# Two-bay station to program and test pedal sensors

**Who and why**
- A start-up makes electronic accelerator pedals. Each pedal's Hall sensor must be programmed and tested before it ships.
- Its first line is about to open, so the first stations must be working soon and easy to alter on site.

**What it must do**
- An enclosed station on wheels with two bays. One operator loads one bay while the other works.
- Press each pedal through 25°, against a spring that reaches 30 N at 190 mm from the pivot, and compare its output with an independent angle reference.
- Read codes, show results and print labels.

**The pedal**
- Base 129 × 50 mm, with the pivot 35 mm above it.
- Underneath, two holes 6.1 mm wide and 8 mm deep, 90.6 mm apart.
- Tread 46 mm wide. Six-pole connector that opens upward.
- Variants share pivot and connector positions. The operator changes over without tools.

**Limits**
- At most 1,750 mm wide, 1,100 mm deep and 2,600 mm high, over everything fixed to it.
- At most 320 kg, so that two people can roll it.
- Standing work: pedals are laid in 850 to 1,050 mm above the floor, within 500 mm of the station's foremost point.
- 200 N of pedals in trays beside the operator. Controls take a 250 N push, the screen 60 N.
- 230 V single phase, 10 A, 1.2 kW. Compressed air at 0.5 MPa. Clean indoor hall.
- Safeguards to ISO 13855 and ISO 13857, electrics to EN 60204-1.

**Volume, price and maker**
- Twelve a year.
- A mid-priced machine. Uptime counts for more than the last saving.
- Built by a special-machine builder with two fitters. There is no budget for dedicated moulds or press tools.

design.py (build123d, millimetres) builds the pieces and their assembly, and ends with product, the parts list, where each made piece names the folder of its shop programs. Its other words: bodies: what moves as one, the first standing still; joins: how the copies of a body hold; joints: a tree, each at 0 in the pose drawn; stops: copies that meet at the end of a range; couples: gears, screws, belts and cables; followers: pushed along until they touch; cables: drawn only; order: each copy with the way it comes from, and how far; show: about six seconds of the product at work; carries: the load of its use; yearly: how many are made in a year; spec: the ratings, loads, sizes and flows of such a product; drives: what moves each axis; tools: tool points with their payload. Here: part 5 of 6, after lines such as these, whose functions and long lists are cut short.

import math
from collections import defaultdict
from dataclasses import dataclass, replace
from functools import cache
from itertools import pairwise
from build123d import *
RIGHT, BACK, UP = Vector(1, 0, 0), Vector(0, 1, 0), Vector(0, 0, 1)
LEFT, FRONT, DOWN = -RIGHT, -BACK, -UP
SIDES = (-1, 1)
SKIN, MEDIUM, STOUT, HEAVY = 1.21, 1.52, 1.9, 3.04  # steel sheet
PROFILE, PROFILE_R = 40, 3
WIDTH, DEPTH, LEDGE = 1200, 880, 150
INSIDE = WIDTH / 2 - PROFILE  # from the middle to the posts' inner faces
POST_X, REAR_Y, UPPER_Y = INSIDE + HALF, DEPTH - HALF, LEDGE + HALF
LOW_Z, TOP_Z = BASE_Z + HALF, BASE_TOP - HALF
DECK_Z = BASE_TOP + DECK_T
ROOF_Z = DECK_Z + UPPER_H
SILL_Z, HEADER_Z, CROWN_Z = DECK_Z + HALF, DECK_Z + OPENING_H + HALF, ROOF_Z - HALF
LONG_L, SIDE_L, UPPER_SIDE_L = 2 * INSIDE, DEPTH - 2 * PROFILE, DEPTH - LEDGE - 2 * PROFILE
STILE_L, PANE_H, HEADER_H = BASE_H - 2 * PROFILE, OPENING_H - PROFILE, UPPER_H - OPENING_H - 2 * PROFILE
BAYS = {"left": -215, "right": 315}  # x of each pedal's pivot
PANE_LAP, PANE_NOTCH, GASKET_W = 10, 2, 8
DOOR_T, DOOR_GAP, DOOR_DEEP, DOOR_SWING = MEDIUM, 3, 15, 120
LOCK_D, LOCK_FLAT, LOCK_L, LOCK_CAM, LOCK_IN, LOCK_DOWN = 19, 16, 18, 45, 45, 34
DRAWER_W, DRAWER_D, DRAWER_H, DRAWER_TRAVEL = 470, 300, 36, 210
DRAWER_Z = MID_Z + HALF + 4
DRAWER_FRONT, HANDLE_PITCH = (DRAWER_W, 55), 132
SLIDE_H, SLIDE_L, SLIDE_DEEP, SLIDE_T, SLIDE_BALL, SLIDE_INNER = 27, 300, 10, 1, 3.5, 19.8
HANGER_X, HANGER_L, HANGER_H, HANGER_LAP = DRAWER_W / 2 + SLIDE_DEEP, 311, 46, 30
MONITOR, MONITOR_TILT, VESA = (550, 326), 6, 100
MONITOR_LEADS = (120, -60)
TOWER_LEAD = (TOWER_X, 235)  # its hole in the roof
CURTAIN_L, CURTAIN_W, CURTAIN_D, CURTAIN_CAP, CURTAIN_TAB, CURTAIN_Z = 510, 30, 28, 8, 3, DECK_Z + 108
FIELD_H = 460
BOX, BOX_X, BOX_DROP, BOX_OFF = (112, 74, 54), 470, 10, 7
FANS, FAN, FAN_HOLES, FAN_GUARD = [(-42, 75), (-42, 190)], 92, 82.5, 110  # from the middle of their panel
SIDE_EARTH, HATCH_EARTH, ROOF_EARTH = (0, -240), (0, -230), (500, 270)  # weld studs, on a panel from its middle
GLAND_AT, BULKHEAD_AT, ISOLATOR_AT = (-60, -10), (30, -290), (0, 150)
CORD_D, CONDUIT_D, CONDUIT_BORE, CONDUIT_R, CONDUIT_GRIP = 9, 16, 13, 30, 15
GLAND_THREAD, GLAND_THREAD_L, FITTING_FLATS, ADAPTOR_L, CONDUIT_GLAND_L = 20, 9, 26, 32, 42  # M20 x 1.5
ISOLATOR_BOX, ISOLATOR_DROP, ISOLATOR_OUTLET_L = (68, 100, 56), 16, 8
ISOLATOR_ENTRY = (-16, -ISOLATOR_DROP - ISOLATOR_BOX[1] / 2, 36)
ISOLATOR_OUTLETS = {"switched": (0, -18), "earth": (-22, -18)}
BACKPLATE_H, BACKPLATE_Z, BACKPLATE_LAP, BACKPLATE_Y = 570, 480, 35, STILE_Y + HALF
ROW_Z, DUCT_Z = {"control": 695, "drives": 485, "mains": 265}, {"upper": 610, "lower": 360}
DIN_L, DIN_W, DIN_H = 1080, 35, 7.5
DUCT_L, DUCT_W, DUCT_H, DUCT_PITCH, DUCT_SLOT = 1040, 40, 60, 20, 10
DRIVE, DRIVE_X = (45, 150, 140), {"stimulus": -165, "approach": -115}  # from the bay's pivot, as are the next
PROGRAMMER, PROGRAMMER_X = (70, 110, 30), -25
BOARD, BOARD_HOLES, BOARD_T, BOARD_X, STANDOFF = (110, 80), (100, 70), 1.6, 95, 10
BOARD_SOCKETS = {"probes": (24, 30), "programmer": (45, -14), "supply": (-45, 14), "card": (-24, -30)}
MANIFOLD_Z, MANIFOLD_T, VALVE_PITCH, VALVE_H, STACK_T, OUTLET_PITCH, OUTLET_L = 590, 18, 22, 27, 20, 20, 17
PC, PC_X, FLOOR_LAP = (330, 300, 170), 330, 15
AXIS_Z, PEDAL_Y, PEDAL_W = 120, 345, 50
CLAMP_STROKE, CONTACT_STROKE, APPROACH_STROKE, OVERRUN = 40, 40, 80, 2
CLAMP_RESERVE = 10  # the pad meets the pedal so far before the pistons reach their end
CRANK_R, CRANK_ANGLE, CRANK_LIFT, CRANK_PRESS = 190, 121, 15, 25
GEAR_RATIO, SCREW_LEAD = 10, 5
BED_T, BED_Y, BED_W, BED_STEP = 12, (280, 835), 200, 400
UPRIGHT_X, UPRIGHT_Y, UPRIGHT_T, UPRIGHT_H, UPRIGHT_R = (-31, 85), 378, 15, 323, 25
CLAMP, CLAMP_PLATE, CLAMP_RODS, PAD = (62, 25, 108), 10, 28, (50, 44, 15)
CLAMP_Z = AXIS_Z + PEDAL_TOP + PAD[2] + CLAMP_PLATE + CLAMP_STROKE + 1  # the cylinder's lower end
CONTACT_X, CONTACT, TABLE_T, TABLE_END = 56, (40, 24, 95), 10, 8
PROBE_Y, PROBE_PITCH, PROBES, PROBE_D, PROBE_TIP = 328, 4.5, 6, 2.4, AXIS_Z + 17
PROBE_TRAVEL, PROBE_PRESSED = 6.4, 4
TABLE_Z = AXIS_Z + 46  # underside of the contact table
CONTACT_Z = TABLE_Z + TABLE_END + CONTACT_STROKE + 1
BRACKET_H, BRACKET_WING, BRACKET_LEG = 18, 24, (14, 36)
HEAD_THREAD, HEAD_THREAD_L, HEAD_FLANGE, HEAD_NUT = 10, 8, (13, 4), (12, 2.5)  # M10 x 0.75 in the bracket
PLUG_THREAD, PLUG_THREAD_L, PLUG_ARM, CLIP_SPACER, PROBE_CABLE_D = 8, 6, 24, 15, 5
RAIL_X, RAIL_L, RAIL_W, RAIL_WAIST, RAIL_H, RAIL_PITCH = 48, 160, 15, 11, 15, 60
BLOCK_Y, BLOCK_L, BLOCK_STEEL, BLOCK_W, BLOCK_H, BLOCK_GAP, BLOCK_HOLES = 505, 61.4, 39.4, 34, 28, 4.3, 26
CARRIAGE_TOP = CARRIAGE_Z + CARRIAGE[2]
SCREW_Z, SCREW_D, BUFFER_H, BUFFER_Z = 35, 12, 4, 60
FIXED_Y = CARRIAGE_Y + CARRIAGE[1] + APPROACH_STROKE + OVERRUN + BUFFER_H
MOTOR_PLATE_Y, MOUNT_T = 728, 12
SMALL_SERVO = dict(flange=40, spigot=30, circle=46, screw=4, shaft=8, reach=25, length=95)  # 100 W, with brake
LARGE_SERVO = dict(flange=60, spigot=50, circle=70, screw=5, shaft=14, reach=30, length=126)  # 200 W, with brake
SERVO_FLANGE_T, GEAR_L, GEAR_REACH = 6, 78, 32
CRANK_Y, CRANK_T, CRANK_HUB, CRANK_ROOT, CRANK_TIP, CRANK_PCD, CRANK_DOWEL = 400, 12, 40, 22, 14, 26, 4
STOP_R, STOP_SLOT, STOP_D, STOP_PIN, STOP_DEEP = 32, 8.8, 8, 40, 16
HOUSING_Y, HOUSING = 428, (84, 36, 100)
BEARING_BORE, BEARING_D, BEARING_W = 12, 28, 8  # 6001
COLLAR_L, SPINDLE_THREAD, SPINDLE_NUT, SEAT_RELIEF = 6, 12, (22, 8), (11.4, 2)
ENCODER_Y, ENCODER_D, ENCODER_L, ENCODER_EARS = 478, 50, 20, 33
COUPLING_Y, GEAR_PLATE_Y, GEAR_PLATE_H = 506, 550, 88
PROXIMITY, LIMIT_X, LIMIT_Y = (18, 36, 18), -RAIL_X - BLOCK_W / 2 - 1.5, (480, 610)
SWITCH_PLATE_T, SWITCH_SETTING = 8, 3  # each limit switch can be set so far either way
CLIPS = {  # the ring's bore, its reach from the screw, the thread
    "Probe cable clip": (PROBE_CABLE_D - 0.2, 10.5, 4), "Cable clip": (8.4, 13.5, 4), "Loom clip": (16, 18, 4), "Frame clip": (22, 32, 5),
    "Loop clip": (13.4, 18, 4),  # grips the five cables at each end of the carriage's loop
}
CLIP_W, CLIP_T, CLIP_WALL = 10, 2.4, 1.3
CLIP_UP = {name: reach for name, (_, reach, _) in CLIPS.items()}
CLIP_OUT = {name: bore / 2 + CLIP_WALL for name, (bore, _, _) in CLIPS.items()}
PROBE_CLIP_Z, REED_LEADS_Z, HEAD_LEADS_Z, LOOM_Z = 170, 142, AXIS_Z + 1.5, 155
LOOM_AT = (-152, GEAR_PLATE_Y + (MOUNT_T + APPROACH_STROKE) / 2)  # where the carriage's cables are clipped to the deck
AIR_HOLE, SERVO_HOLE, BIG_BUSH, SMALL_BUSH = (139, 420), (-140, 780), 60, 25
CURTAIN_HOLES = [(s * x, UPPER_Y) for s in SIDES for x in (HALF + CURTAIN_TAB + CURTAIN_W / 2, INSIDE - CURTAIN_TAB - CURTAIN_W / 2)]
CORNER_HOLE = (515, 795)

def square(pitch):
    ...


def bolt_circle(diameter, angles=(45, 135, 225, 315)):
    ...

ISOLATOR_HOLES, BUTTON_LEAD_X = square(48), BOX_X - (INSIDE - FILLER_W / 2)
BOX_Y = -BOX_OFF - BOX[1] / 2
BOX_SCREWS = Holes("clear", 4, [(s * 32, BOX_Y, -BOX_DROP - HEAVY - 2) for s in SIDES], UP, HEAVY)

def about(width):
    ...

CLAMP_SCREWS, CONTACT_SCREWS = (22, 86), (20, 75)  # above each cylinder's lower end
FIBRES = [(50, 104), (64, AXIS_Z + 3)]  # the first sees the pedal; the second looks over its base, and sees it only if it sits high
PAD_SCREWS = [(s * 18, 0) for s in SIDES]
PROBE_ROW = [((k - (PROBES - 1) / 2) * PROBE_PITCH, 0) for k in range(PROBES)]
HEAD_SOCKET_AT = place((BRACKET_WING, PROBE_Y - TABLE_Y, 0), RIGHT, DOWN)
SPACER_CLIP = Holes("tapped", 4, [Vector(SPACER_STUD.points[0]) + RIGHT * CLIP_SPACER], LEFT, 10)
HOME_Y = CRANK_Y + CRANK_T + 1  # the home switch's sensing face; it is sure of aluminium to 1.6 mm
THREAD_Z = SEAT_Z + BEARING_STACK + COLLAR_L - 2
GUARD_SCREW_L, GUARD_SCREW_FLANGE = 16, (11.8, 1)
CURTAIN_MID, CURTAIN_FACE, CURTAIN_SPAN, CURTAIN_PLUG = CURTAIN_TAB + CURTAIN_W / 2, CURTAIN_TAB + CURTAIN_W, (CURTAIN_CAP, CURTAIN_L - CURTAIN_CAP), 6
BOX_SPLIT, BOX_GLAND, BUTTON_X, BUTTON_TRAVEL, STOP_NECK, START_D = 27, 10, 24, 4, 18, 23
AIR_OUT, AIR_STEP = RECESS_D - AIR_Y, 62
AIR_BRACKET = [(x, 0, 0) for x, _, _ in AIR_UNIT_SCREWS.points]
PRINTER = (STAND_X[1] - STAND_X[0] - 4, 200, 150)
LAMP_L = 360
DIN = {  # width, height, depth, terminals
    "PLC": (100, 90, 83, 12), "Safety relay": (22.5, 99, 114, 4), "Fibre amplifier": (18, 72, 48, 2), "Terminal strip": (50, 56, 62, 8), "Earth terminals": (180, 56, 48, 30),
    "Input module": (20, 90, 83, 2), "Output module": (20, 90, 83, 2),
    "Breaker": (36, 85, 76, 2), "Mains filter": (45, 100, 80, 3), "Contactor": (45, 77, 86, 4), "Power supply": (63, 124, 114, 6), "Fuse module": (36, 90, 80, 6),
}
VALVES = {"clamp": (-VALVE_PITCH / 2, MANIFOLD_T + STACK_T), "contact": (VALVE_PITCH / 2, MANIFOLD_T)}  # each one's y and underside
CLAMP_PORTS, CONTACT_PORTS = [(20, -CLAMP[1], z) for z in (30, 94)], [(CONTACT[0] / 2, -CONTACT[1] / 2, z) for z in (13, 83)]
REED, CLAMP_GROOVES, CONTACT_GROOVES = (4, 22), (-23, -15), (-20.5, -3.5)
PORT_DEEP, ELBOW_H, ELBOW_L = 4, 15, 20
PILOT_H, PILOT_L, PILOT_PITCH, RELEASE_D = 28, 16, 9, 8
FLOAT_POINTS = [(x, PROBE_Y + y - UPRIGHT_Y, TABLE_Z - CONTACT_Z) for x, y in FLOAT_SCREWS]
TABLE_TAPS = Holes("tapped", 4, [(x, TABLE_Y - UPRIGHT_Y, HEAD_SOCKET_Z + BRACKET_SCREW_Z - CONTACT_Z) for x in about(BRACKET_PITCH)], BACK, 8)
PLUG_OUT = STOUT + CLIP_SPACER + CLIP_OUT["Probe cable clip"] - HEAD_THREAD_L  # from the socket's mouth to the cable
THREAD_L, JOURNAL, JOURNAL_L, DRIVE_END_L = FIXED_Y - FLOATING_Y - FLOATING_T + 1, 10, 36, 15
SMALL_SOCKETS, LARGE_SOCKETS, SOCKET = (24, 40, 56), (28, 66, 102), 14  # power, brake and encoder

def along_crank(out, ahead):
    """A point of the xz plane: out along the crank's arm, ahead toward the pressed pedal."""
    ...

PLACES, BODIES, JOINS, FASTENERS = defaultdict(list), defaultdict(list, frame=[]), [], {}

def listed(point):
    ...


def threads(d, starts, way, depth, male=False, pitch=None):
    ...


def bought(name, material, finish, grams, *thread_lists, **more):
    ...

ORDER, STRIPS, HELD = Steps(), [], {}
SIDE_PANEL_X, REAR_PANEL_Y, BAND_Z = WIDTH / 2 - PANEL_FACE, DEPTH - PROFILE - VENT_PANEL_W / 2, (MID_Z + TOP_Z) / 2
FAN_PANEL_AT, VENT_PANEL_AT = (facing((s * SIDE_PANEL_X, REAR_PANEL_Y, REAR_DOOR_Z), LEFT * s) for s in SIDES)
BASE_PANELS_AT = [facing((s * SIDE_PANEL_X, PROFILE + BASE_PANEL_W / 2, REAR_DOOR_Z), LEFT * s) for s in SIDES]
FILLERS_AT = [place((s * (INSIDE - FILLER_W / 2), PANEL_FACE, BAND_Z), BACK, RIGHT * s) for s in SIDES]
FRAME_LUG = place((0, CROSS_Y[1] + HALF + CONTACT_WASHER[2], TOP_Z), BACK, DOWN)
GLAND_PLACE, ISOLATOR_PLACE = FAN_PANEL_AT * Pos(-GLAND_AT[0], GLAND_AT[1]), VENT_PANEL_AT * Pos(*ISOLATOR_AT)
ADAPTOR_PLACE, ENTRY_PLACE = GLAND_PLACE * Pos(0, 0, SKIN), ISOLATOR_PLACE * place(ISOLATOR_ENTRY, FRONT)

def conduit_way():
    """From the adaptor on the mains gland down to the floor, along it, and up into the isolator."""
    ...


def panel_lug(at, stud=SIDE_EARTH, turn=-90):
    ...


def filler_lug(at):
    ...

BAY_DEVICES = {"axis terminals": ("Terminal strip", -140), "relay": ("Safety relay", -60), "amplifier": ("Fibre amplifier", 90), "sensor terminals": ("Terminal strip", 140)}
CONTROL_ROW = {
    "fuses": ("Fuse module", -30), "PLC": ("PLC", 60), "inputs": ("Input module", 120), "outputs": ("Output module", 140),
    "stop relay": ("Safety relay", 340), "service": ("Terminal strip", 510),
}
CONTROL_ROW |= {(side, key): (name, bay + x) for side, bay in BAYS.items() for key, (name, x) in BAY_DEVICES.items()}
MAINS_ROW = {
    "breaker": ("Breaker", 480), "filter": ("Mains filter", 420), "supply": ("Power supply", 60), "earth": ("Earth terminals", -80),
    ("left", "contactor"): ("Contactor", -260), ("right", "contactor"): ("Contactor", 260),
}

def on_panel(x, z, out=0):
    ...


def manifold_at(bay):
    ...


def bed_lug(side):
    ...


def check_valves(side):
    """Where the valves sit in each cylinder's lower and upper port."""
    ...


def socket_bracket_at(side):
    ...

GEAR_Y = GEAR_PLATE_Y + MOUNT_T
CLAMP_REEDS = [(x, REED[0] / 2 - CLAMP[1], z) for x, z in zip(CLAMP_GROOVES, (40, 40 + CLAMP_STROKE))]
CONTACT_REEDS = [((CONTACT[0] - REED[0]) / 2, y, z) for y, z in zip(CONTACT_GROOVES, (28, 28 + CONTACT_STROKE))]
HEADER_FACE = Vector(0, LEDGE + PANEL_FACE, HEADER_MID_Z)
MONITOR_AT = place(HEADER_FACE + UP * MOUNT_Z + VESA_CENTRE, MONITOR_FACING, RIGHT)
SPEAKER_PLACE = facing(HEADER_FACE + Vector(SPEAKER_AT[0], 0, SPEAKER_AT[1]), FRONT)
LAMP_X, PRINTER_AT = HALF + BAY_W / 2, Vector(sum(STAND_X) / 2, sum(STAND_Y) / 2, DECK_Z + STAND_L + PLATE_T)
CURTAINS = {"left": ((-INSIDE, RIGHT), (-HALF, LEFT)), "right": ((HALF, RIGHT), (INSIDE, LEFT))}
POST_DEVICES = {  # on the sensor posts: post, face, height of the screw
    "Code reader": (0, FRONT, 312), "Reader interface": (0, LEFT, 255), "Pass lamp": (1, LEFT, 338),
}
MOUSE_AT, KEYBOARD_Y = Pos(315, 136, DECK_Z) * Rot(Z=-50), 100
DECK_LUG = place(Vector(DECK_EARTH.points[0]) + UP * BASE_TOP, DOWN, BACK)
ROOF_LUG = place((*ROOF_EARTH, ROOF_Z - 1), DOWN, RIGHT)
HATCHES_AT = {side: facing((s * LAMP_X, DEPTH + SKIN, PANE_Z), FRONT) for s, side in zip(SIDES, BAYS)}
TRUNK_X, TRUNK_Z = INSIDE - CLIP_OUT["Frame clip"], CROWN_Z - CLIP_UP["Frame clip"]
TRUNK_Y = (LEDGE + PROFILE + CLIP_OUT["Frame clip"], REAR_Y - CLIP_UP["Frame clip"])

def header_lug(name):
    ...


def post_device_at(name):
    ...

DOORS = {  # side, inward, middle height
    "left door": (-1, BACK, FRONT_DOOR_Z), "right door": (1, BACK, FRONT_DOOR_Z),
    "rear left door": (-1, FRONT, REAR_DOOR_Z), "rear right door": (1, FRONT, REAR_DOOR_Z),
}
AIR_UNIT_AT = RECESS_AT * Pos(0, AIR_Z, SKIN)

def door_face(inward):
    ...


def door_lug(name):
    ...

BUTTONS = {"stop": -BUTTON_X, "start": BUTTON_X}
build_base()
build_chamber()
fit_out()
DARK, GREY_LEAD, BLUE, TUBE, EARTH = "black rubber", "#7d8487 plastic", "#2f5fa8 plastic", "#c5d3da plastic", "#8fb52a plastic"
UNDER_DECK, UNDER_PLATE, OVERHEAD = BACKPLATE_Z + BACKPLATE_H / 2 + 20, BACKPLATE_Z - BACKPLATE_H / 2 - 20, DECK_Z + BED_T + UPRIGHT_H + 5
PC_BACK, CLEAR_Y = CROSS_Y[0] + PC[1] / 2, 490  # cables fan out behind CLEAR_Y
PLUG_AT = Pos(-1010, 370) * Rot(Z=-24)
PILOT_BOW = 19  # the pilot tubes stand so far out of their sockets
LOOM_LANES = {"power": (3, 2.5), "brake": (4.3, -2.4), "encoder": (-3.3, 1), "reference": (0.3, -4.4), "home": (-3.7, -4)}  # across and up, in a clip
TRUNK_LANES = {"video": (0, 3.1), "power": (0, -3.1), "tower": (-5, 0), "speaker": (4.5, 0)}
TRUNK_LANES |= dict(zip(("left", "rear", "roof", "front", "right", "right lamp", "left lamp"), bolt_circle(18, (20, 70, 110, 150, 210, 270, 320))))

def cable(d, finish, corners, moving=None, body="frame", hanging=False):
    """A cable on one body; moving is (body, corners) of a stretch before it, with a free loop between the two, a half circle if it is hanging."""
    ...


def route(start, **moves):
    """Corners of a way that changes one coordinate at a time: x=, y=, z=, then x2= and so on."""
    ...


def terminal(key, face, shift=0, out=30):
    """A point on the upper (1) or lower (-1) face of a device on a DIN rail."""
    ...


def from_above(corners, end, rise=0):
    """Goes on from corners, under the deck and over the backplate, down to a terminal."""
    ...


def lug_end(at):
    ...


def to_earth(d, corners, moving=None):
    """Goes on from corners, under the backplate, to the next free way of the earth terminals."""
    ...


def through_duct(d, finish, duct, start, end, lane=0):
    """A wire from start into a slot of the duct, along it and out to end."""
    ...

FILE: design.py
def wire_fixture(side):
    bay, carriage = BAYS[side], f"{side} carriage"
    here = lambda x, y, z: Vector(bay + x, y, DECK_Z + z)
    (air_x, air_y), (servo_x, servo_y) = ((bay + x, y) for x, y in (AIR_HOLE, SERVO_HOLE))
    sensors, limits, drive_face = (side, "sensor terminals"), (side, "axis terminals"), BACKPLATE_Y + DRIVE[2]

    # Air from each solenoid valve to the check valves at both ends of its cylinder, and two pilot tubes between these
    for lane, (name, (height, seat)) in zip(SIDES, VALVES.items()):
        outlet, pair = dict(z=MANIFOLD_Z + height, y2=BACKPLATE_Y - STOUT - seat - VALVE_H - OUTLET_L), check_valves(side)[name]
        for across, valve in zip(about(OUTLET_PITCH), pair):
            to_bush = dict(x=air_x + across, y=air_y - 10) if name == "clamp" else dict(y=air_y, x=air_x + across)
            cable(6, TUBE, route((valve * Pos(ELBOW_L, 0, ELBOW_H)).position, **to_bush, **outlet))
        for y in about(PILOT_PITCH):
            low, high = ([(valve * Pos(x, s * y, PILOT_H)).position for x in (PILOT_L, PILOT_L + PILOT_BOW + y)] for s, valve in zip(SIDES, pair))
            cable(4, TUBE, low + high[::-1])
        coil = (manifold_at(bay) * Pos(70, height, seat + VALVE_H - 3)).position
        cable(3, GREY_LEAD, from_above(route(coil, x=coil.X + 17 - 4 * lane), terminal(sensors, 1, 18, 30 + 6 * lane), -5))

    # Reed switches and fibres
    reeds = [here(x, UPRIGHT_Y + y, CLAMP_Z + z) for x, y, z in CLAMP_REEDS] + [here(CONTACT_X + x, UPRIGHT_Y + y, CONTACT_Z + z) for x, y, z in CONTACT_REEDS]
    for k, (reed, lane, rise) in enumerate(zip(reeds, (-19, -15, 19, 15), (0, 4, 12, 8))):
        over = route(reed + UP * REED[1] / 2, z=OVERHEAD + 3 * (k == 2), y=UPRIGHT_Y + UPRIGHT_T + (8 if k == 2 else 4))
        over += route(over[-1], z=OVERHEAD - 29 + 4 * k, x=bay + CONTACT_X + 8 + 4 * k)[1:] if k < 2 else []
        way = over + route(over[-1], z=DECK_Z + REED_LEADS_Z + rise, y=air_y + 16, x=air_x + lane)
        cable(3, DARK, from_above(way, terminal(sensors, 1, lane), 10))
    for lane, (x, z) in zip((-4, 4), FIBRES):
        way = route(here(x, UPRIGHT_Y + UPRIGHT_T + 3, z), y=air_y - 16, x=air_x + lane)
        cable(2.2, DARK, from_above(way, terminal((side, "amplifier"), 1, lane, 20), 14))

    # The probes' six leads ride with the table, up to its socket. Only the sheathed drag-chain cable flexes, in a loop between two clips that grip it.
    # 138 mm of it hang between them, so that it bends on more than five diameters through the whole stroke
    socket, contact = socket_bracket_at(side) * HEAD_SOCKET_AT, f"{side} contact"
    for k, ((x, _), pole) in enumerate(zip(PROBE_ROW, sorted(bolt_circle(4, range(15, 360, 60))))):
        tail, end = here(CONTACT_X + x, PROBE_Y, TABLE_Z + 7), (socket * Pos(*pole, -HEAD_FLANGE[1])).position
        cable(1.2, ("#c0281e plastic", DARK, "white plastic")[k % 3], [*route(tail, z=socket.position.Z - x / 3), end], body=contact)
    held = route((socket * Pos(PLUG_ARM, 0, HEAD_THREAD_L + PLUG_OUT)).position, z=socket.position.Z - BRACKET_LEG[1] - CLIP_W)
    clip = here(UPRIGHT_X[1] + CLIP_OUT["Probe cable clip"], UPRIGHT_Y + UPRIGHT_T / 2 + CLIP_UP["Probe cable clip"], PROBE_CLIP_Z)
    way, end = route((clip.X, clip.Y, held[-1].Z), z=clip.Z + 25, y=air_y + 8, x=air_x, z2=UNDER_DECK - 12, y2=CLEAR_Y), board_socket(bay, "probes")
    cable(PROBE_CABLE_D, DARK, way + route((end.X, 730, UNDER_DECK - 12), z=end.Z, y=end.Y), (contact, held), hanging=True)

    # The approach servo and the limit switches
    for (d, finish, rise), socket in zip(((6, GREY_LEAD, 35), (4, BLUE, 18), (7, DARK, 0)), SMALL_SOCKETS):
        plug = here(-SOCKET / 2 - 2, MOTOR_PLATE_Y + MOUNT_T + socket, SCREW_Z + (SMALL_SERVO["flange"] + SOCKET) / 2)
        cable(d, finish, route(plug, x=servo_x + 12, z=ROW_Z["drives"] + rise, y=drive_face))
    for lane, y in zip((0, 6), LIMIT_Y):
        start = here(LIMIT_X - PROXIMITY[1], y, BED_T + SWITCH_PLATE_T + PROXIMITY[2] / 2)
        way = [*route(start, x=start.X - 17 + lane, y=servo_y - 80), Vector(servo_x + lane, servo_y - 21, start.Z)]
        cable(3, DARK, from_above(way, terminal(limits, 1, lane)))

    # The carriage's five cables are of drag-chain grade; they roll in one loop between a clip on the gear plate and one on the deck
    def loom(key):
        """A cable's way through the moving clip, and from the fixed one to the bush."""
        across, up = LOOM_LANES[key]
        moving = here(across - HOUSING[0] / 2 - CLIP_OUT["Loop clip"], GEAR_PLATE_Y - 30, LOOM_Z + up)
        return moving, route(here(LOOM_AT[0] + across, LOOM_AT[1] - 36, CLIP_OUT["Loop clip"] - up), y=servo_y + 6 - up)

    for (key, d, finish, rise), socket in zip((("power", 6, GREY_LEAD, 35), ("brake", 4, BLUE, -30), ("encoder", 7, DARK, 0)), LARGE_SOCKETS):
        plug = here(-SOCKET / 2 - 2, GEAR_Y + GEAR_L + socket, 0)
        moving, fixed = loom(key)
        lead = route((plug.X, plug.Y, moving.Z), x=moving.X, y=moving.Y)
        cable(d, finish, fixed + route(fixed[-1], z=ROW_Z["drives"] + rise, y=drive_face), (carriage, lead))
    clip_x, card_x = bay - HOUSING[0] / 2 - CLIP_OUT["Cable clip"], PC_X - 120 + math.copysign(4, bay)
    moving, fixed = loom("reference")
    lead = route(here(-ENCODER_D / 2, ENCODER_Y + ENCODER_L / 2, AXIS_Z), x=clip_x, y=GEAR_Y + 25)
    lead += [(moving.X, lead[-1].Y, moving.Z), moving]
    cable(5, GREY_LEAD, fixed + route(fixed[-1], z=UNDER_PLATE + 7, x=card_x, y=PC_BACK), (carriage, lead))
    moving, fixed = loom("home")
    lead = route(here(0, HOME_Y + PROXIMITY[1], CARRIAGE_TOP + HOUSING[2] + PROXIMITY[2] / 2), y=HOUSING_Y + 50, x=clip_x, z=DECK_Z + AXIS_Z + 4, y2=GEAR_Y + 15)
    lead += [(moving.X, lead[-1].Y, moving.Z), moving]
    cable(3, DARK, from_above(fixed, terminal(limits, 1, -22)), (carriage, lead))


def board_socket(bay, name):
    return (on_panel(bay + BOARD_X, ROW_Z["drives"], STANDOFF) * Pos(*BOARD_SOCKETS[name], BOARD_T)).position


def wire_bay(side):
    bay, relay, contactor = BAYS[side], (side, "relay"), (side, "contactor")
    toward = math.copysign(1, bay)

    # The curtain goes to the bay's safety relay, the buttons to the stop relay
    for k, (x, way) in enumerate(CURTAINS[side]):
        foot = Vector(x, UPPER_Y, CURTAIN_Z) + way * CURTAIN_MID
        past_drawer = route(foot, z=TOP_Z, x=toward * (HANGER_X + 55)) if abs(x) < HANGER_X else [foot]
        cable(5, DARK, from_above(past_drawer, terminal(relay, 1, 0, 30 + 25 * k)))
    end = terminal("stop relay", 1, 0, 80 + 8 * toward)
    cable(6, GREY_LEAD, [*route((toward * BOX_X, BOX_Y, TOP_Z - BOX_DROP - 2 - BOX_GLAND), z=BAND_Z, y=CLEAR_Y), (end.X, end.Y, BAND_Z), end])
    through_duct(3, BLUE, "lower", terminal("stop relay", -1, 0, 38 + 2 * toward), terminal(contactor, 1), -6)
    through_duct(3, BLUE, "upper", terminal("stop relay", -1, 0, 47 + 2 * toward), terminal(relay, -1), 8)
    through_duct(3, BLUE, "upper", terminal(relay, -1, 0, 42), terminal((side, "sensor terminals"), -1), -8)

    # Power and signals to drives and terminals
    through_duct(5, DARK, "lower", terminal("filter", 1, 0, 24 + 4 * toward), terminal(contactor, 1))
    for k, x in enumerate(DRIVE_X.values()):
        top, bottom = (Vector(bay + x, 0, ROW_Z["drives"] + s * DRIVE[1] / 2) for s in (1, -1))
        through_duct(6, DARK, "lower", terminal(contactor, 1, 0, 40 + 7 * k), bottom, 3)
        through_duct(4, EARTH, "lower", terminal("earth", 1, DUCT_PITCH * (k + toward - 3), 14 + 5 * k), bottom, 10)
        through_duct(4, GREY_LEAD, "upper", terminal("PLC", -1, 40 * toward, 44 + 6 * k), top, -3)
        through_duct(3, GREY_LEAD, "upper", terminal("outputs", -1, 0, 28 + 4 * k), top, 14)
        through_duct(3, BLUE, "upper", terminal(relay, -1, 0, 16 + 4 * k), top, -8)
    through_duct(5, GREY_LEAD, "upper", terminal("outputs", -1, 0, 39 + 3 * toward), terminal((side, "sensor terminals"), -1, 20), 9)
    for key, signal, power in zip(BAY_DEVICES, (25, 30, 15, 20), (33, 37, 24, 29)):
        through_duct(5, GREY_LEAD, "upper", terminal("inputs", -1, 0, signal), terminal((side, key), -1), 3)
        through_duct(3, BLUE, "upper", terminal("fuses", -1, 10 * toward, power), terminal((side, key), -1), -2)

    # Programmer and interface board: to each other, from the 24 V terminals, to the PC
    programmer = on_panel(bay + PROGRAMMER_X, ROW_Z["drives"], PROGRAMMER[2]).position
    through_duct(3, BLUE, "upper", terminal((side, "axis terminals"), -1, 0, 15), programmer + UP * PROGRAMMER[1] / 2, -12)
    end = board_socket(bay, "programmer")
    cable(3, GREY_LEAD, route((programmer.X, programmer.Y, end.Z), y=BACKPLATE_Y + 50, x=end.X, y2=end.Y))
    end = board_socket(bay, "supply")
    cable(3, BLUE, route(terminal((side, "sensor terminals"), -1, end.X - bay - BAY_DEVICES["sensor terminals"][1], 44), z=ROW_Z["control"] - 45, y=BACKPLATE_Y + 80, z2=end.Z, y2=end.Y))
    for k, end in enumerate((board_socket(bay, "card"), programmer + DOWN * 35)):
        start = (PC_X - 150 + 12 * k if bay < 0 else end.X, PC_BACK, UNDER_PLATE)
        cable(5, DARK, route(start, y=735 + 7 * k, x=end.X, z=end.Z, y2=end.Y))


def isolator_outlet(name):
    return (ISOLATOR_PLACE * Pos(*ISOLATOR_OUTLETS[name], ISOLATOR_BOX[2] + ISOLATOR_OUTLET_L)).position


def wire_mains():
    gland, terminals = GLAND_PLACE.position, (ENTRY_PLACE * Pos(0, 0, -GLAND_THREAD_L - 2)).position
    cord = [PLUG_AT.position + UP * 11, (PLUG_AT * Pos(0, 60, 11)).position, (-900, 620, 5), (-800, gland.Y, 5), (-670, gland.Y, gland.Z)]
    cable(CORD_D, "#d9dcd8 plastic", [*cord, *conduit_way(), terminals])
    shoulder = terminal("breaker", 1, 9, DIN["Breaker"][2] - 14) + DOWN * 9
    cable(7, DARK, route(isolator_outlet("switched"), x=shoulder.X, z=shoulder.Z, y=shoulder.Y))
    through_duct(5, DARK, "lower", terminal("breaker", 1, 0, 40), terminal("filter", 1))
    through_duct(5, DARK, "lower", terminal("filter", 1, 0, 12), terminal("supply", 1, 20))
    cable(6, DARK, route(terminal("filter", -1, 10), z=UNDER_PLATE, y=PC_BACK))
    through_duct(5, BLUE, "upper", terminal("supply", 1, 0, 50), terminal("fuses", -1, 10), -10)
    for k, key in enumerate(("PLC", "stop relay", "service")):
        through_duct(3, BLUE, "upper", terminal("fuses", -1, 10, 14 + 3 * k), terminal(key, -1, -1), 12)
    for k, key in enumerate(("stop relay", "service")):
        through_duct(4, GREY_LEAD, "upper", terminal(("inputs", "outputs")[k], -1, 0, 35 - 13 * k), terminal(key, -1, -1), 8)
    cable(5, GREY_LEAD, route((PC_X - 110, PC_BACK, UNDER_PLATE), y=760, x=CONTROL_ROW["PLC"][1], z=ROW_Z["control"], y2=BACKPLATE_Y + DIN["PLC"][2]))
    for k, (x, y) in enumerate(FANS):
        fan = (FAN_PANEL_AT * Pos(-x - FAN / 2 + 1, y, SKIN + 25)).position
        cable(3, DARK, from_above(route(fan, x=fan.X + 20 - 6 * k), terminal(("left", "axis terminals"), 1, -20, 20 + 8 * k), -10 - 4 * k))


def wire_earth():
    """The cord's earth core, filter, supply, deck, beds, frame, roof, doors and panels; each drive's earth comes with its mains."""
    shoulder_y = BACKPLATE_Y + DIN["Earth terminals"][2] - 14
    cable(4, EARTH, route(isolator_outlet("earth"), x=455, z=ROW_Z["mains"] - 22, x2=terminal("earth", -1, 87).X, y=shoulder_y))
    cable(4, EARTH, route(lug_end(FRAME_LUG), z=UNDER_DECK, y=BACKPLATE_Y + 110, z2=ROW_Z["mains"] + 22, y2=shoulder_y))
    lug = lug_end(DECK_LUG)
    cable(4, EARTH, route(lug, y=lug.Y + 20, z=ROW_Z["mains"] + 22, y2=shoulder_y))
    end = terminal("earth", -1, 75, 20)
    cable(4, EARTH, route(terminal("filter", -1, -10, 20), z=UNDER_PLATE + 15, x=end.X, z2=end.Z))
    through_duct(4, EARTH, "lower", terminal("earth", 1, 60, 20), terminal("supply", 1, -20), -10)
    for at in (*BASE_PANELS_AT, FAN_PANEL_AT, VENT_PANEL_AT):
        lug = lug_end(panel_lug(at))
        to_earth(3, route(lug, z=lug.Z - 20, x=math.copysign(INSIDE - 20, lug.X)))
    for s, at in zip(SIDES, FILLERS_AT):
        lug = lug_end(filler_lug(at))
        to_earth(3, route(lug, x=lug.X + s * 20, y=CLEAR_Y - 20, x2=s * (INSIDE - 10)))
    for side, at in HATCHES_AT.items():
        x, y = BAYS[side] + SERVO_HOLE[0], SERVO_HOLE[1]
        to_earth(4, route(lug_end(bed_lug(side)), x=x + 18))
        lug = lug_end(panel_lug(at, HATCH_EARTH))
        to_earth(3, route(lug, z=DECK_Z + PROFILE + 5, y=DEPTH - PROFILE - 3, x=x - 2, y2=y + 23))
    for name, (s, inward, _) in DOORS.items():
        lug = lug_end(door_lug(name))
        to_earth(3, [Vector(s * 530, door_face(inward) + inward.Y * 90, UNDER_PLATE + 60)], (name, route(lug, z=lug.Z - 15, y=lug.Y + inward.Y * 25)))

    # Header panels and roof, by the trunk
    way = trunk("left")
    to_earth(3, route(lug_end(header_lug("left")), z=way[0].Z, x=-TRUNK_X, y=way[0].Y) + way)
    way = trunk("front")
    to_earth(3, route(lug_end(header_lug("front")), z=way[0].Z, y=way[0].Y) + way)
    way = trunk("right")
    to_earth(3, route(lug_end(header_lug("right")), z=way[0].Z, x=way[0].X) + way[1:])
    way = trunk("roof")
    to_earth(3, route(lug_end(ROOF_LUG), x=way[0].X, z=way[0].Z) + way[1:])
    way = trunk("rear")
    to_earth(3, route(lug_end(header_lug("rear")), z=TRUNK_Z - PROFILE, x=way[2].X, y=way[2].Y) + way[2:])


def trunk(key):
    """A cable's corners in the header's clips: at the front right, at the rear right, under the last clip and over the deck's bush."""
    inward, up = TRUNK_LANES[key]
    start = (TRUNK_X - inward, TRUNK_Y[0] + inward, TRUNK_Z + up)
    return [*route(start, y=TRUNK_Y[1] + up, z=DECK_Z + 150), Vector(CORNER_HOLE[0] - inward, CORNER_HOLE[1] + up, DECK_Z + PROFILE)]


def wire_header():
    """Monitor, speaker, lamps, stack light and printer come down at the rear right corner."""
    x, y = CORNER_HOLE
    ends = {"video": dict(z=UNDER_PLATE, x=PC_X + 120, y=PC_BACK), "power": dict(z=ROW_Z["mains"] - 39, x=MAINS_ROW["filter"][1], y=BACKPLATE_Y + DIN["Mains filter"][2] - 14)}
    for s, (key, end) in zip(SIDES, ends.items()):
        plug, way = (MONITOR_AT * Pos(MONITOR_LEADS[0] + 4 * s, MONITOR_LEADS[1] - 9)).position, trunk(key)
        rise = route(HEADER_FACE + Vector(plug.X, -25, MONITOR_LEADS[1]), y=way[0].Y, z=way[0].Z)
        cable(6, DARK, [plug, *rise, *way, *route(way[-1], **end)])
    way = trunk("speaker")
    rise = route(SPEAKER_PLACE.position + FRONT * 5, y=TRUNK_Y[0] + 20)
    cable(4, DARK, [*rise, way[0] + BACK * 80, *way[1:], *route(way[-1], z=UNDER_PLATE + 8, x=PC_X + 140, y=PC_BACK)])
    way = trunk("tower")
    drop = route((TOWER_LEAD[0], UPPER_Y + 16, ROOF_Z + 20), y=TOWER_LEAD[1], z=way[0].Z, x=way[0].X)
    cable(5, GREY_LEAD, from_above(drop + way[1:], terminal("service", 1, 10)))
    for s, side in zip(SIDES, BAYS):
        start, way = Vector(s * LAMP_X + LAMP_L / 2 - 20, LEDGE + PROFILE + 12, HEADER_Z + 15), trunk(f"{side} lamp")
        cable(4, GREY_LEAD, from_above([start, (start.X, way[0].Y, way[0].Z), *way], terminal("service", 1, 4 * s - 7, 20)))
    data, supply = (Vector(x + shift, PRINTER_AT.Y + PRINTER[1] / 2, PRINTER_AT.Z + 30) for shift in (-18, 10))
    cable(4, DARK, route(data, y=y + 4, z=UNDER_PLATE + 14, x=PC_X + 100, y2=PC_BACK))
    cable(4, DARK, from_above(route(supply, y=y - 16), terminal("service", 1, 15, 42)))


def wire_accessories():
    (air_x, air_y), (servo_x, servo_y) = ((BAYS["left"] + x, y) for x, y in (AIR_HOLE, SERVO_HOLE))
    reader, box, lamp = (post_device_at(name) for name in POST_DEVICES)
    start, end = (reader * Pos(-10, -48, 17)).position, (box * Pos(22, 8, 26)).position
    cable(3, DARK, [*route(start, z=start.Z - 30), (end.X, end.Y, start.Z - 30), end])
    start = (box * Pos(-20, 8, 18)).position
    cable(5, DARK, route(start, z=DECK_Z + 20, y=servo_y + 20, x=servo_x + 6, z2=UNDER_PLATE + 10, x2=PC_X - 90, y2=PC_BACK))
    way = route((box * Pos(-8, 8, 26)).position, z=DECK_Z + 13, y=servo_y + 4, x=servo_x - 22)
    cable(3, DARK, from_above(way, terminal(("left", "axis terminals"), 1, 16)))
    way = route((lamp * Pos(-10, -48, 12)).position, z=DECK_Z + 130, y=air_y - 130, x=air_x + 21, y2=air_y + 4)
    cable(3, DARK, from_above(way, terminal(("left", "sensor terminals"), 1, 22, 42), 5))
    nose, turn, x = (MOUSE_AT * Pos(0, 54, 5)).position, (MOUSE_AT * Pos(0, 62, 5)).position, CURTAIN_HOLES[-1][0] - 4
    cable(3, DARK, [nose, *route(turn, x=x, z=UNDER_DECK - 60, y=PC_BACK + 30, x2=PC_X + 100, z2=UNDER_PLATE + 100, y2=PC_BACK)])
    keys, rim = Vector(PC_X - 180, KEYBOARD_Y + 65, DRAWER_Z + 10), DRAWER_Z + DRAWER_H + 3
    lead = [keys, keys + BACK * 50, (keys.X, DRAWER_D - 30, rim), (keys.X, DRAWER_D + 10, rim)]
    cable(3, DARK, route((PC_X - 100, PC_BACK + 30, UNDER_PLATE + 170), z=UNDER_PLATE + 100, y=PC_BACK), ("drawer", lead))

def pipe_air():
    """From the bulkhead to the service unit in the door, and on to both manifolds; the loops hang beside the hinge."""
    inlet, outlet = ((AIR_UNIT_AT * Pos(s * (AIR_STEP + 46), 0, AIR_OUT)).position for s in SIDES)
    bulkhead = (FAN_PANEL_AT * Pos(-BULKHEAD_AT[0], BULKHEAD_AT[1], 20)).position
    left, right = ((manifold_at(bay) * Pos(0, -47, 9)).position for bay in BAYS.values())
    high, low, loop_y = inlet.Z + 215, UNDER_PLATE + 90, 170
    cable(8, TUBE, route((-510, loop_y, low), z=bulkhead.Z, y=bulkhead.Y, x=bulkhead.X), ("left door", route(inlet, x=-500, z=high, y=110)))
    way = route((-480, loop_y, low), z=UNDER_PLATE + 30, y=left.Y - 60, x=left.X, z2=left.Z - 60, y2=left.Y, z3=left.Z)
    cable(8, TUBE, way, ("left door", route(outlet, x=-90, z=high - 55, x2=-470, z2=high, y=110)))
    cable(8, TUBE, route((manifold_at(BAYS["left"]) * Pos(60, 20, 9)).position, x=BAYS["right"] - 100, z=right.Z - 50, x2=right.X, z2=right.Z))
    coil = (AIR_UNIT_AT * Pos(AIR_STEP + 12, -38, AIR_OUT)).position
    lead = route(coil, x=coil.X + 48, z=outlet.Z - 7, x2=-78, z2=high - 43, x3=-450, z3=high, y=110)
    cable(4, DARK, from_above(route((-450, loop_y, low), z=UNDER_PLATE + 45, y=CLEAR_Y + 20), terminal("stop relay", 1, 6, 42), 6), ("left door", lead))
    switch = (AIR_UNIT_AT * Pos(AIR_STEP + 16, 7, AIR_OUT + 34)).position
    lead = route(switch, x=switch.X + 45, y=outlet.Y, x2=-66, z=high - 31, x3=-435, z2=high, y2=110)
    cable(3, DARK, from_above(route((-435, loop_y, low), z=UNDER_PLATE + 45, y=CLEAR_Y + 20), terminal(("left", "axis terminals"), 1, -14, 42), 2), ("left door", lead))


ORDER.fit("Mains plug", PLUG_AT, UP, 30)
for side in BAYS:
    wire_fixture(side)
    wire_bay(side)
wire_mains()
wire_earth()
wire_header()
wire_accessories()
pipe_air()

# ---------------------------------------------------------------- Pieces

PALE, BLACK, STEEL, ZINC_STEEL = "#c4cdcc paint", "black plastic", "steel", "zinc steel"
MADE = {
    ("aluminium 6063-T6", "aluminium"): (
        "Front post", "Rear post", "Long rail", "Header rail", "Side rail", "Shelf side rail", "Stile", "Upper post", "Centre post", "Back post",
        "Upper side rail", "Shelf arm", "Shelf rail", "Sensor post", "Stand leg",
    ),
    ("aluminium 6061-T6", "aluminium"): (
        "Deck", "Stand top", "Fixture bed", "Riser wall", "Window wall", "Change plate", "Upright", "Gusset", "Carriage", "Nut block", "Floating block", "Fixed block",
        "Motor plate", "Spindle housing", "Bearing cover", "Gear plate", "Crank", "Switch plate",
    ),
    ("aluminium 5052-H32", "#eef1f4 paint"): ("Shelf top",),
    ("steel DC01", PALE): (
        "Roof", "Base side panel", "Fan panel", "Vent panel", "Filler panel", "Header front panel", "Header rear panel", "Header side panel", "Chamber back panel", "Ledge cover",
        "Left door", "Right door", "Rear left door", "Rear right door", "Air recess", "Drawer tray", "Drawer front", "Monitor bracket", "Monitor stay", "Button bracket",
    ),
    ("galvanised steel DX51D", ZINC_STEEL): ("Floor", "Backplate", "Socket bracket"),
    ("steel DC01", "black paint"): ("Drawer hanger",),
    ("mild steel S235", ZINC_STEEL): ("Castor plate",),
    ("mild steel S235", "blackened steel"): ("Nut spacer",),
    ("PC", "#d5dee2 plastic"): ("Side pane",),
    ("PC", "clear"): ("Divider pane",),
    ("PET", "clear"): ("Sill guard", "Top guard"),
    ("acetal (POM)", "white plastic"): ("Nest", "Clamp pad", "Roller"),
    ("phenolic laminate", "#7a4a22 plastic"): ("Probe block",),
    ("stainless steel 420", "ground steel"): ("Locating pin", "Diamond pin"),
    ("stainless steel 303", STEEL): ("Spindle", "Inner spacer", "Outer spacer", "Lock collar", "Roller stud"),
    ("FR4", "green plastic"): ("Interface board",),
}
PIECES = {name: {"folder": name.lower().replace(" ", "_"), "material": material, "finish": finish} for (material, finish), names in MADE.items() for name in names}
PIECES["Spindle"]["threads"] = threads(BEARING_BORE, [(0, 0, THREAD_Z + SPINDLE_THREAD)], DOWN, SPINDLE_THREAD, male=True, pitch=1)


def unit(name, **parts):
    """The parts of one bought unit: material, finish, grams and threads of each."""
    return {part.replace("_", " "): bought(name, *facts) for part, facts in parts.items()}


def on_face(points, z=0):
    return [(x, y, z) for x, y in points]


ORIGIN, ALU, GREY = [(0, 0, 0)], "aluminium", "#9aa0a3 plastic"
PIECES |= FASTENERS | {
    "Spindle nut": bought("slotted lock nut M12 x 1, 22 x 8, self-locking", STEEL, "blackened steel", 15, threads(BEARING_BORE, ORIGIN, UP, SPINDLE_NUT[1], pitch=1)),
    "Stud washer": bought("thick washer DIN 7349 for M8, 8.4 x 21 x 4", STEEL, ZINC_STEEL, 9),
    "Stop pin": bought(f"hardened dowel pin {STOP_D} m6 x {STOP_PIN}, steel, ISO 8734", "hardened steel, 60 HRC", "ground steel", 16),
    **{name: bought(f"P-clip for {bore:.0f} mm of cables, M{thread}", "PA6", BLACK, round(bore / 8)) for name, (bore, _, thread) in CLIPS.items()},
    "Contact washer": bought("toothed earthing washer for M5, 5.3 x 20 x 2", STEEL, ZINC_STEEL, 4.5),
    "Spindle outer ring": {"bought": "BEARING 6001"}, "Spindle inner ring": {"bought": "BEARING 6001"},
    "Floating outer ring": {"bought": "BEARING 608"}, "Floating inner ring": {"bought": "BEARING 608"},
    "Circlip": bought("shaft circlip DIN 471 8 x 0.8, groove 7.6 x 0.9", "spring steel", "blackened steel", 0.2, flexible=True),
    "Float screw": bought("shoulder screw 5 x 10, M4, 12.9", STEEL, "blackened steel", 4, threads(4, ORIGIN, DOWN, 8, male=True)),
    "Roller axle": bought("shoulder screw 10 x 50, M8, ISO 7379, 12.9", STEEL, "blackened steel", 45, threads(8, ORIGIN, DOWN, 13, male=True)),
    "Guard screw": bought(f"flanged button head screw M5 x {GUARD_SCREW_L}, 10.9", STEEL, ZINC_STEEL, 3.3, threads(5, ORIGIN, DOWN, GUARD_SCREW_L, male=True)),
    "Thumb screw": bought("knurled thumb screw M6 x 20, with collar, head 24 x 15", "stainless steel", STEEL, 30, threads(6, ORIGIN, DOWN, 20, male=True)),
    "Standoff": bought("brass hexagon spacer M3, male and female, 10 long", "brass", "brass", 2, threads(3, ORIGIN, DOWN, 6, male=True), threads(3, [(0, 0, STANDOFF)], DOWN, 7)),
    "Earth lug": bought("ring terminal M5 with toothed lock washer, 2.5 mm2", "copper", "tin", 2),
    "Earth stud": bought("weld stud M5 x 10, coppered steel", "mild steel", "copper", 2, threads(5, [(0, 0, 11)], DOWN, 10, male=True)),
    "End cap": bought("end cap for profile 40 x 40, black", "PA6", BLACK, 7),
    "Post cap": bought("end cap for profile 40 x 40, light grey", "PA6", "#c9cfd0 plastic", 7),
    "Level gasket": bought(f"glazing channel for slot 8, 5 mm pane, cut to {UPPER_SIDE_L - 2 * PANE_NOTCH}", "rubber EPDM", "black rubber", 35),
    "Upright gasket": bought(f"glazing channel for slot 8, 5 mm pane, cut to {PANE_H - 2 * PANE_NOTCH}", "rubber EPDM", "black rubber", 34),
    "Large bush": bought(f"snap-in cable bush with tie slots, for a {BIG_BUSH} mm hole", "PA6", BLACK, 8),
    "Small bush": bought(f"snap-in cable bush for a {SMALL_BUSH} mm hole", "PA6", BLACK, 3),
    **{f"Grommet {hole}": bought(f"rubber grommet for a {hole} mm hole", "rubber EPDM", "black rubber", 1) for hole in (12, 25)},
    "Door catch": bought("die-cast magnetic door catch for profile 40, 40 N", "zinc", "black paint", 115),
    "Flush pull": bought("snap-in flush pull 29 x 93", "ABS", BLACK, 12),
    "Drawer handle": bought(f"bridge handle, {HANDLE_PITCH} centres, M6", "PA6-GF30", BLACK, 75, threads(6, [(s * HANDLE_PITCH / 2, 0, 0) for s in SIDES], UP, 14)),
    **unit("levelling castor 80, wheel 63, 500 kg", Castor_body=(ALU, "#d8dad4 paint", 1050), Castor_wheel=("PA6", BLACK, 95), Castor_foot=(ALU, "black rubber", 190)),
    **unit("die-cast hinge 50 x 60 with 120 degree stop", Hinge_frame_leaf=("zinc", "#b9c0c1 paint", 65), Hinge_door_leaf=("zinc", "#b9c0c1 paint", 55)),
    **unit(
        f"cam lock {LOCK_D} x {LOCK_L}, cam {LOCK_CAM} x 4, keyed", Lock_barrel=("zinc", "chrome", 22, threads(LOCK_D, ORIGIN, UP, LOCK_L, male=True, pitch=1)), Lock_plug=("brass", "chrome", 18),
        Lock_cam=(STEEL, ZINC_STEEL, 26), Lock_nut=(STEEL, ZINC_STEEL, 3, threads(LOCK_D, [(0, 0, DOOR_T)], UP, 3, pitch=1)),
    ),
    **unit(f"keyboard ball slide {SLIDE_H} x {SLIDE_L}, travel {DRAWER_TRAVEL}, 12 kg, with hold-in detent", Slide_cabinet_rail=(STEEL, "blackened steel", 89), Slide_drawer_rail=(STEEL, "blackened steel", 67)),
    **unit("monitor 24 inch, 230 V 25 W, VESA 100", Monitor=("ABS", BLACK, 2200, threads(4, on_face(square(VESA)), UP, 10)), Monitor_screen=("glass", "#4f9fbf plastic", 700)),
    "Speaker": bought("panel speaker, 5 V 3 W", "ABS", BLACK, 280, threads(4, [(0, s * 40, 0) for s in SIDES], UP, 10)),
    **unit(
        "stack light 50, three tiers with buzzer, 24 V 4 W", Stack_light_stem=("ABS", "#c9d0d0 plastic", 260), Green_tier=("PC", "#18b890 plastic", 40),
        Amber_tier=("PC", "#f59a23 plastic", 40), Red_tier=("PC", "#c21f45 plastic", 40),
    ),
    **unit(
        f"safety light curtain bar, type 4, 14 mm, {FIELD_H} high, 24 V 2 W", Curtain_bar=(ALU, "#dba233 paint", 430), Curtain_lens=("acrylic", "#2b1416 plastic", 20),
        Curtain_foot=("PA6", BLACK, 15), Curtain_head=("PA6", BLACK, 15),
    ),
    **unit(
        "control box with emergency stop switch and start button, 22 mm, 24 V 3 A", Button_box=("ABS", BLACK, 90, threads(4, [(x, 0, 0) for x, _, _ in BOX_SCREWS.points], UP, 11)),
        Button_box_lid=("ABS", "#d6dad8 plastic", 110), Stop_button=("PC", "#d8382c plastic", 8), Start_button=("PC", "#2aa883 plastic", 4),
    ),
    **unit("fan guard 92 with filter mat", Fan_guard=("ABS", BLACK, 38), Filter_mat=("foam", "#2c3134 plastic", 1)),
    "Fan": bought("axial fan 92 x 92 x 25, 24 V 2.9 W, 87 m3/h", "PBT-GF30", BLACK, 85),
    "Mains gland": bought("nylon cable gland M20 x 1.5 for a 9 mm cord", "PA6", GREY, 12, threads(GLAND_THREAD, ORIGIN, UP, GLAND_THREAD_L, male=True, pitch=1.5)),
    "Conduit adaptor": bought(f"push-in fitting for {CONDUIT_D} mm conduit, female M20 x 1.5", "PA6", GREY, 10, threads(GLAND_THREAD, ORIGIN, UP, GLAND_THREAD_L + 2, pitch=1.5)),
    "Conduit gland": bought(
        f"conduit gland M20 x 1.5 for {CONDUIT_D} mm conduit, with strain relief for a {CORD_D} mm cord", "PA6", GREY, 19, threads(GLAND_THREAD, ORIGIN, DOWN, GLAND_THREAD_L, male=True, pitch=1.5),
    ),
    "Mains conduit": bought(f"flexible corrugated conduit, {CONDUIT_D} outside, orange, cut from the coil", "PA6", "#e07a1f plastic", 90, flexible=True),
    "Mains plug": bought("three-pin mains plug, 250 V 10 A", "PVC", "#d9dcd8 plastic", 45),
    "Air bulkhead": bought("push-in bulkhead union for 8 mm tube, M16 x 1", "brass", "nickel", 28, threads(16, ORIGIN, UP, 20, male=True, pitch=1)),
    "Bulkhead nut": bought("panel nut M16 x 1", "brass", "nickel", 4, threads(16, [(0, 0, SKIN)], UP, 4, pitch=1)),
    **unit(
        "enclosed lockable isolator switch, two poles and earth terminal, 250 V 20 A",
        Isolator=("PA6", GREY, 240, threads(4, on_face(ISOLATOR_HOLES, SKIN), UP, 12), threads(GLAND_THREAD, [ISOLATOR_ENTRY], BACK, GLAND_THREAD_L + 2, pitch=1.5)),
        Isolator_plate=("PA6", "#e6c21e plastic", 20), Isolator_knob=("PA6", "#c0281e plastic", 15),
    ),
    **unit(
        "air service unit G1/4: shut-off valve, filter regulator, soft-start and dump valve 24 V 2 W, pressure switch", Air_unit=(ALU, "#c3c9c6 paint", 1050, threads(5, AIR_BRACKET, UP, 10)),
        Regulator_knob=("acetal", BLACK, 30), Pressure_gauge=("ABS", "#5c6466 plastic", 40), Pressure_switch=("ABS", "#2f7fc4 plastic", 45), Dump_valve_coil=("PA6", BLACK, 50),
        **{"Shut-off_knob": ("acetal", "#9c2630 plastic", 25)},
    ),
    "Label printer": bought("thermal label printer, 24 V 50 W", "ABS", "#4b555c plastic", 2300),
    "Mouse": bought("USB mouse, 5 V", "ABS", BLACK, 90),
    "Keyboard": bought("compact USB keyboard, 5 V", "ABS", BLACK, 420),
    "Code reader": bought("fixed code reader, 24 V 3 W", ALU, "#2c3134 paint", 110),
    "Reader interface": bought("code reader interface box, 24 V", "ABS", "#dfe5e2 plastic", 190),
    "Pass lamp": bought("LED indicator lamp, green, 24 V 0.5 W", "PC", "#63d6a8 plastic", 45),
    "Chamber lamp": bought("LED bar lamp 360, 24 V 8 W", ALU, "white plastic", 260),
    "DIN rail": bought(f"DIN rail 35 x 7.5, cut to {DIN_L}", STEEL, ZINC_STEEL, 350),
    **unit(f"slotted wiring duct 40 x 60 with clip-on lid, cut to {DUCT_L}", Wiring_duct=("PVC", GREY, 300), Duct_lid=("PVC", GREY, 90)),
    "PLC": bought("compact PLC with pulse outputs, 24 V 10 W", "PC", "#3b4348 plastic", 450),
    "Input module": bought("PLC expansion module, 32 inputs, 24 V 2 W", "PC", "#3b4348 plastic", 150),
    "Output module": bought("PLC expansion module, 32 transistor outputs of 0.5 A, 24 V 2 W", "PC", "#3b4348 plastic", 150),
    "Safety relay": bought("safety relay, category 4, four instant contacts that open in 12 ms, 24 V 2.5 W", "PA6", "#e6c21e plastic", 190),
    "Fibre amplifier": bought("two-channel fibre sensor amplifier, 24 V 1 W", "PC", BLACK, 50),
    "Terminal strip": bought("terminal blocks, 8 ways on two levels, 2.5 mm2", "PA6", GREY, 130),
    "Earth terminals": bought("earth terminal blocks, 30 ways, 4 mm2", "PA6", "#8fb52a plastic", 630),
    "Breaker": bought("circuit breaker C10 with residual-current trip, 230 V 10 A, 30 mA", "PA6", "white plastic", 200),
    "Mains filter": bought("mains filter, 250 V 10 A", ALU, ALU, 350),
    "Contactor": bought("contactor 9 A, coil 24 V 4 W", "PA6", "#3b4348 plastic", 330),
    "Power supply": bought("power supply 230 V to 24 V 10 A, 240 W", ALU, ALU, 950),
    "Fuse module": bought("electronic fuse module, 24 V, twelve channels of 1 to 4 A", "PC", GREY, 150),
    "Stimulus drive": bought("servo drive 230 V 200 W, 1.6 A, 5 A peak, with safe torque off and 24 V brake output", "PC", "#2c3134 plastic", 800),
    "Approach drive": bought("servo drive 230 V 100 W, 0.9 A, 3 A peak, with safe torque off and 24 V brake output", "PC", "#2c3134 plastic", 800),
    "Programmer": bought("Hall sensor programmer, USB, 24 V 3 W", ALU, ALU, 220),
    "Valve manifold": bought("manifold with two 5/3 exhaust-centre solenoid valves, 24 V 1 W, one on a regulator plate; 6 mm outlets", ALU, ALU, 500),
    "Computer": bought("industrial PC with 16-bit measuring card and encoder card, 230 V 150 W", STEEL, "#2c3134 paint", 7500),
    **unit(
        f"twin-rod guided pneumatic cylinder, two bores of 20, stroke {CLAMP_STROKE + CLAMP_RESERVE}", Clamp_cylinder=(ALU, ALU, 380, threads(5, CLAMP_PORTS, BACK, PORT_DEEP + 1)),
        Clamp_rods=(STEEL, "chrome", 160, threads(4, [(x, y - CLAMP[1] / 2, -CLAMP_STROKE - 1 - CLAMP_PLATE) for x, y in PAD_SCREWS], UP, 9)),
    ),
    **unit(
        f"ball-guided pneumatic slide table cylinder, bore 16, stroke {CONTACT_STROKE}, with stroke adjuster",
        Contact_slide=(ALU, ALU, 245, threads(5, CONTACT_PORTS, LEFT, PORT_DEEP + 1), threads(5, [(0, 0, z) for z in CONTACT_SCREWS], FRONT, 8)),
        Contact_table=(ALU, ALU, 155, threads(4, FLOAT_POINTS, UP, TABLE_END), threads(4, TABLE_TAPS.points, BACK, TABLE_TAPS.depth)),
    ),
    "Check valve": bought(
        "pilot check valve with meter-out flow regulator and release button, M5, for 6 mm tube and 4 mm pilot tubes", "PBT-GF30", "#dfe3e0 plastic", 22, threads(5, ORIGIN, DOWN, PORT_DEEP, male=True),
    ),
    "Reed switch": bought("cylinder reed switch with clamp screw, 24 V 40 mA", "PA6", BLACK, 2),
    "Proximity switch": bought("inductive proximity switch 18 x 18, 5 mm, 24 V 10 mA", "ABS", "#e07a1f plastic", 20),
    "Fibre head": bought("reflective fibre sensor head M4, set to 20 mm", "stainless steel", STEEL, 2, threads(4, ORIGIN, DOWN, UPRIGHT_T - 1, male=True)),
    "Spring probe": bought(f"spring contact probe in a 2.4 receptacle, travel {PROBE_TRAVEL}, 3 A, 2 N", "brass", "gold", 0.8),
    **unit(
        "keyed panel socket M8, six poles, 30 V 1.5 A, with leads and nut",
        Head_socket=("brass", "nickel", 6, threads(HEAD_THREAD, ORIGIN, UP, HEAD_THREAD_L, True, 0.75), threads(PLUG_THREAD, [(0, 0, HEAD_THREAD_L)], DOWN, PLUG_THREAD_L + 1.5, pitch=1)),
        Head_socket_nut=("brass", "nickel", 1, threads(HEAD_THREAD, ORIGIN, UP, HEAD_NUT[1], pitch=0.75)),
    ),
    "Head plug": bought(
        f"keyed angled plug M8, six poles, 30 V 1.5 A, moulded on a sheathed {PROBE_CABLE_D} mm drag-chain cable", "PA6", BLACK, 6, threads(PLUG_THREAD, ORIGIN, DOWN, PLUG_THREAD_L, True, 1),
    ),
    "Clip spacer": bought(
        f"brass hexagon spacer M4, male and female, {CLIP_SPACER} long", "brass", "nickel", 5, threads(4, ORIGIN, DOWN, 7, male=True), threads(4, [(0, 0, CLIP_SPACER)], DOWN, SPACER_CLIP.depth),
    ),
    "Buffer": bought("rubber buffer 10 x 4, stud M4 x 8", "rubber NR", "black rubber", 2, threads(4, ORIGIN, DOWN, 8, male=True)),
    **unit(
        f"profile rail and carriage 15, standard, {RAIL_L} long", Guide_rail=("bearing steel", STEEL, 230),
        Guide_block=("bearing steel", STEEL, 180, threads(4, on_face(square(BLOCK_HOLES), BLOCK_H), DOWN, 5)),
    ),
    **unit(
        f"ball screw {SCREW_D} x {SCREW_LEAD} with flanged nut, ends machined for FK10",
        Ball_screw=("bearing steel", STEEL, 240, threads(SCREW_D, ORIGIN, DOWN, THREAD_L, True, SCREW_LEAD), threads(JOURNAL, [(0, 0, JOURNAL_L)], DOWN, 11, True, 1)),
        Ball_nut=("bearing steel", STEEL, 140, threads(SCREW_D, [(0, 0, 10)], DOWN, 40, pitch=SCREW_LEAD)),
    ),
    **unit(
        "ball screw support bearing unit FK10 with lock nut", Support_unit=(STEEL, "blackened steel", 170), Support_sleeve=("bearing steel", STEEL, 30),
        Support_nut=(STEEL, "blackened steel", 10, threads(JOURNAL, ORIGIN, UP, 8, pitch=1)),
    ),
    "Screw coupling": bought("clamp disc coupling 20 x 26, 8 to 8, 1 N m", ALU, ALU, 18),
    "Bellows coupling": bought("clamp bellows coupling 40 x 44, 10 to 14, 10 N m, 15 peak", ALU, STEEL, 80),
    **unit(
        "servo motor 230 V 100 W, 0.32 N m, 3000 rpm, 40 flange, 17-bit absolute encoder, with power-off brake 0.32 N m",
        Approach_motor=(ALU, "black paint", 520), Approach_rotor=(STEEL, STEEL, 130),
    ),
    **unit(
        "servo motor 230 V 200 W, 0.64 N m, 3000 rpm, 60 flange, 17-bit absolute encoder, with power-off brake 1.27 N m",
        Stimulus_motor=(ALU, "black paint", 1050), Stimulus_rotor=(STEEL, STEEL, 350),
    ),
    **unit(
        f"planetary gearbox 60, {GEAR_RATIO}:1, 5 arc minutes, 15 N m, 24 peak, clamp hub",
        Gear_housing=(ALU, ALU, 620, *[threads(5, on_face(bolt_circle(LARGE_SERVO["circle"]), z), way, 12) for z, way in ((0, UP), (GEAR_L, DOWN))]),
        Gear_output=(STEEL, STEEL, 280), Gear_input=(STEEL, STEEL, 90),
    ),
    **unit("hollow-shaft encoder 50 with clamp ring, bore 10, 20 bit, 5 V 0.5 W", Reference_encoder=(ALU, "black paint", 90), Encoder_hub=("stainless steel", STEEL, 30)),
    **unit("accelerator pedal with Hall sensor and return spring", Pedal_housing=("PA6-GF30", BLACK, 230), Pedal_arm=("PA6-GF30", BLACK, 120)),
}
PIECES["Pedal housing"]["prop"] = True

# ---------------------------------------------------------------- Motion

JOINTS, STOPS, COUPLES, FOLLOWERS, DRIVES, TOOLS = [], [], [], [], [], []


def joint(name, kind, moves, at, axis, span=None, on="frame", **more):
    JOINTS.append({"name": name, "type": kind, "on": on, "moves": moves, "at": listed(at), "axis": listed(axis)} | ({"range": list(span)} if span else {}) | more)


for side, bay in BAYS.items():
    kept, pivot, screw_axis = HELD[side], (bay, CRANK_Y, DECK_Z + AXIS_Z), (bay, FIXED_Y, DECK_Z + SCREW_Z)
    clamp, contact, approach, stimulus = (f"{side} {axis}" for axis in ("clamp", "contact", "approach", "stimulus"))
    # Over an empty nest the clamp goes CLAMP_RESERVE further down; its range is given with the pedal in place
    joint(clamp, "slide", clamp, (bay, UPRIGHT_Y - CLAMP[1] / 2, DECK_Z + CLAMP_Z), UP, (0, CLAMP_STROKE))
    joint(contact, "slide", contact, (bay + CONTACT_X, UPRIGHT_Y - CONTACT[1] / 2, DECK_Z + CONTACT_Z), UP, (0, CONTACT_STROKE))
    joint(approach, "slide", f"{side} carriage", screw_axis, BACK, (-OVERRUN, APPROACH_STROKE + OVERRUN))
    joint(f"{side} screw", "hinge", f"{side} screw", screw_axis, FRONT)
    joint(stimulus, "hinge", f"{side} crank", pivot, FRONT, (-CRANK_LIFT, CRANK_PRESS), f"{side} carriage")
    joint(f"{side} rotor", "hinge", f"{side} rotor", pivot, FRONT, on=f"{side} carriage")
    joint(f"{side} pedal", "hinge", f"{side} pedal", (bay, PEDAL_Y, DECK_Z + AXIS_Z), FRONT, (0, CRANK_PRESS))
    STOPS += [{"joint": approach, "at": end, "between": [kept["carriage"], buffer]} for end, buffer in zip((-OVERRUN, APPROACH_STROKE + OVERRUN), kept["buffers"])]
    STOPS += [{"joint": clamp, "at": 0, "between": [kept["pad"], kept["pedal"]]}, {"joint": contact, "at": 0, "between": kept["contact"]}]
    COUPLES += [
        {"follows": f"{side} screw", "drive": approach, "ratio": 360 / SCREW_LEAD, "between": kept["ball screw"], "unit": True},
        {"follows": f"{side} rotor", "drive": stimulus, "ratio": GEAR_RATIO, "between": [kept["gear input"], kept["gear output"]], "unit": True},
    ]
    FOLLOWERS.append({"joint": f"{side} pedal", "between": [kept["tread"], kept["roller"]], "toward": -1})
    DRIVES += [  # the clamp at 0.22 MPa (90 N keep the pressed pedal from tipping), the slide at 0.5 MPa less its tail rod; gear and ball screw at 90%
        {"joint": clamp, "by": kept["clamp"], "rated": 138, "peak": 138, "speed": 150, "brake": False},
        {"joint": contact, "by": kept["contact"], "rated": 86, "peak": 86, "speed": 80, "brake": False},
        {"joint": approach, "by": kept["approach"], "rated": 360, "peak": 1070, "speed": 100, "brake": True},
        {"joint": stimulus, "by": kept["stimulus"], "rated": 5.8, "peak": 17, "speed": 180, "brake": True},
    ]
    roller = along_crank(CRANK_R, 0)
    TOOLS.append({"on": kept["roller"], "at": listed((bay + roller[0], PEDAL_Y, DECK_Z + AXIS_Z + roller[1])), "payload_kg": 3})
    for (job, x), pair in zip(BUTTONS.items(), kept["buttons"]):
        joint(f"{side} {job}", "slide", f"{side} {job}", (math.copysign(BOX_X, bay) + x, BOX_Y, TOP_Z + BOX[2]), DOWN, (0, BUTTON_TRAVEL), holds_by=pair)
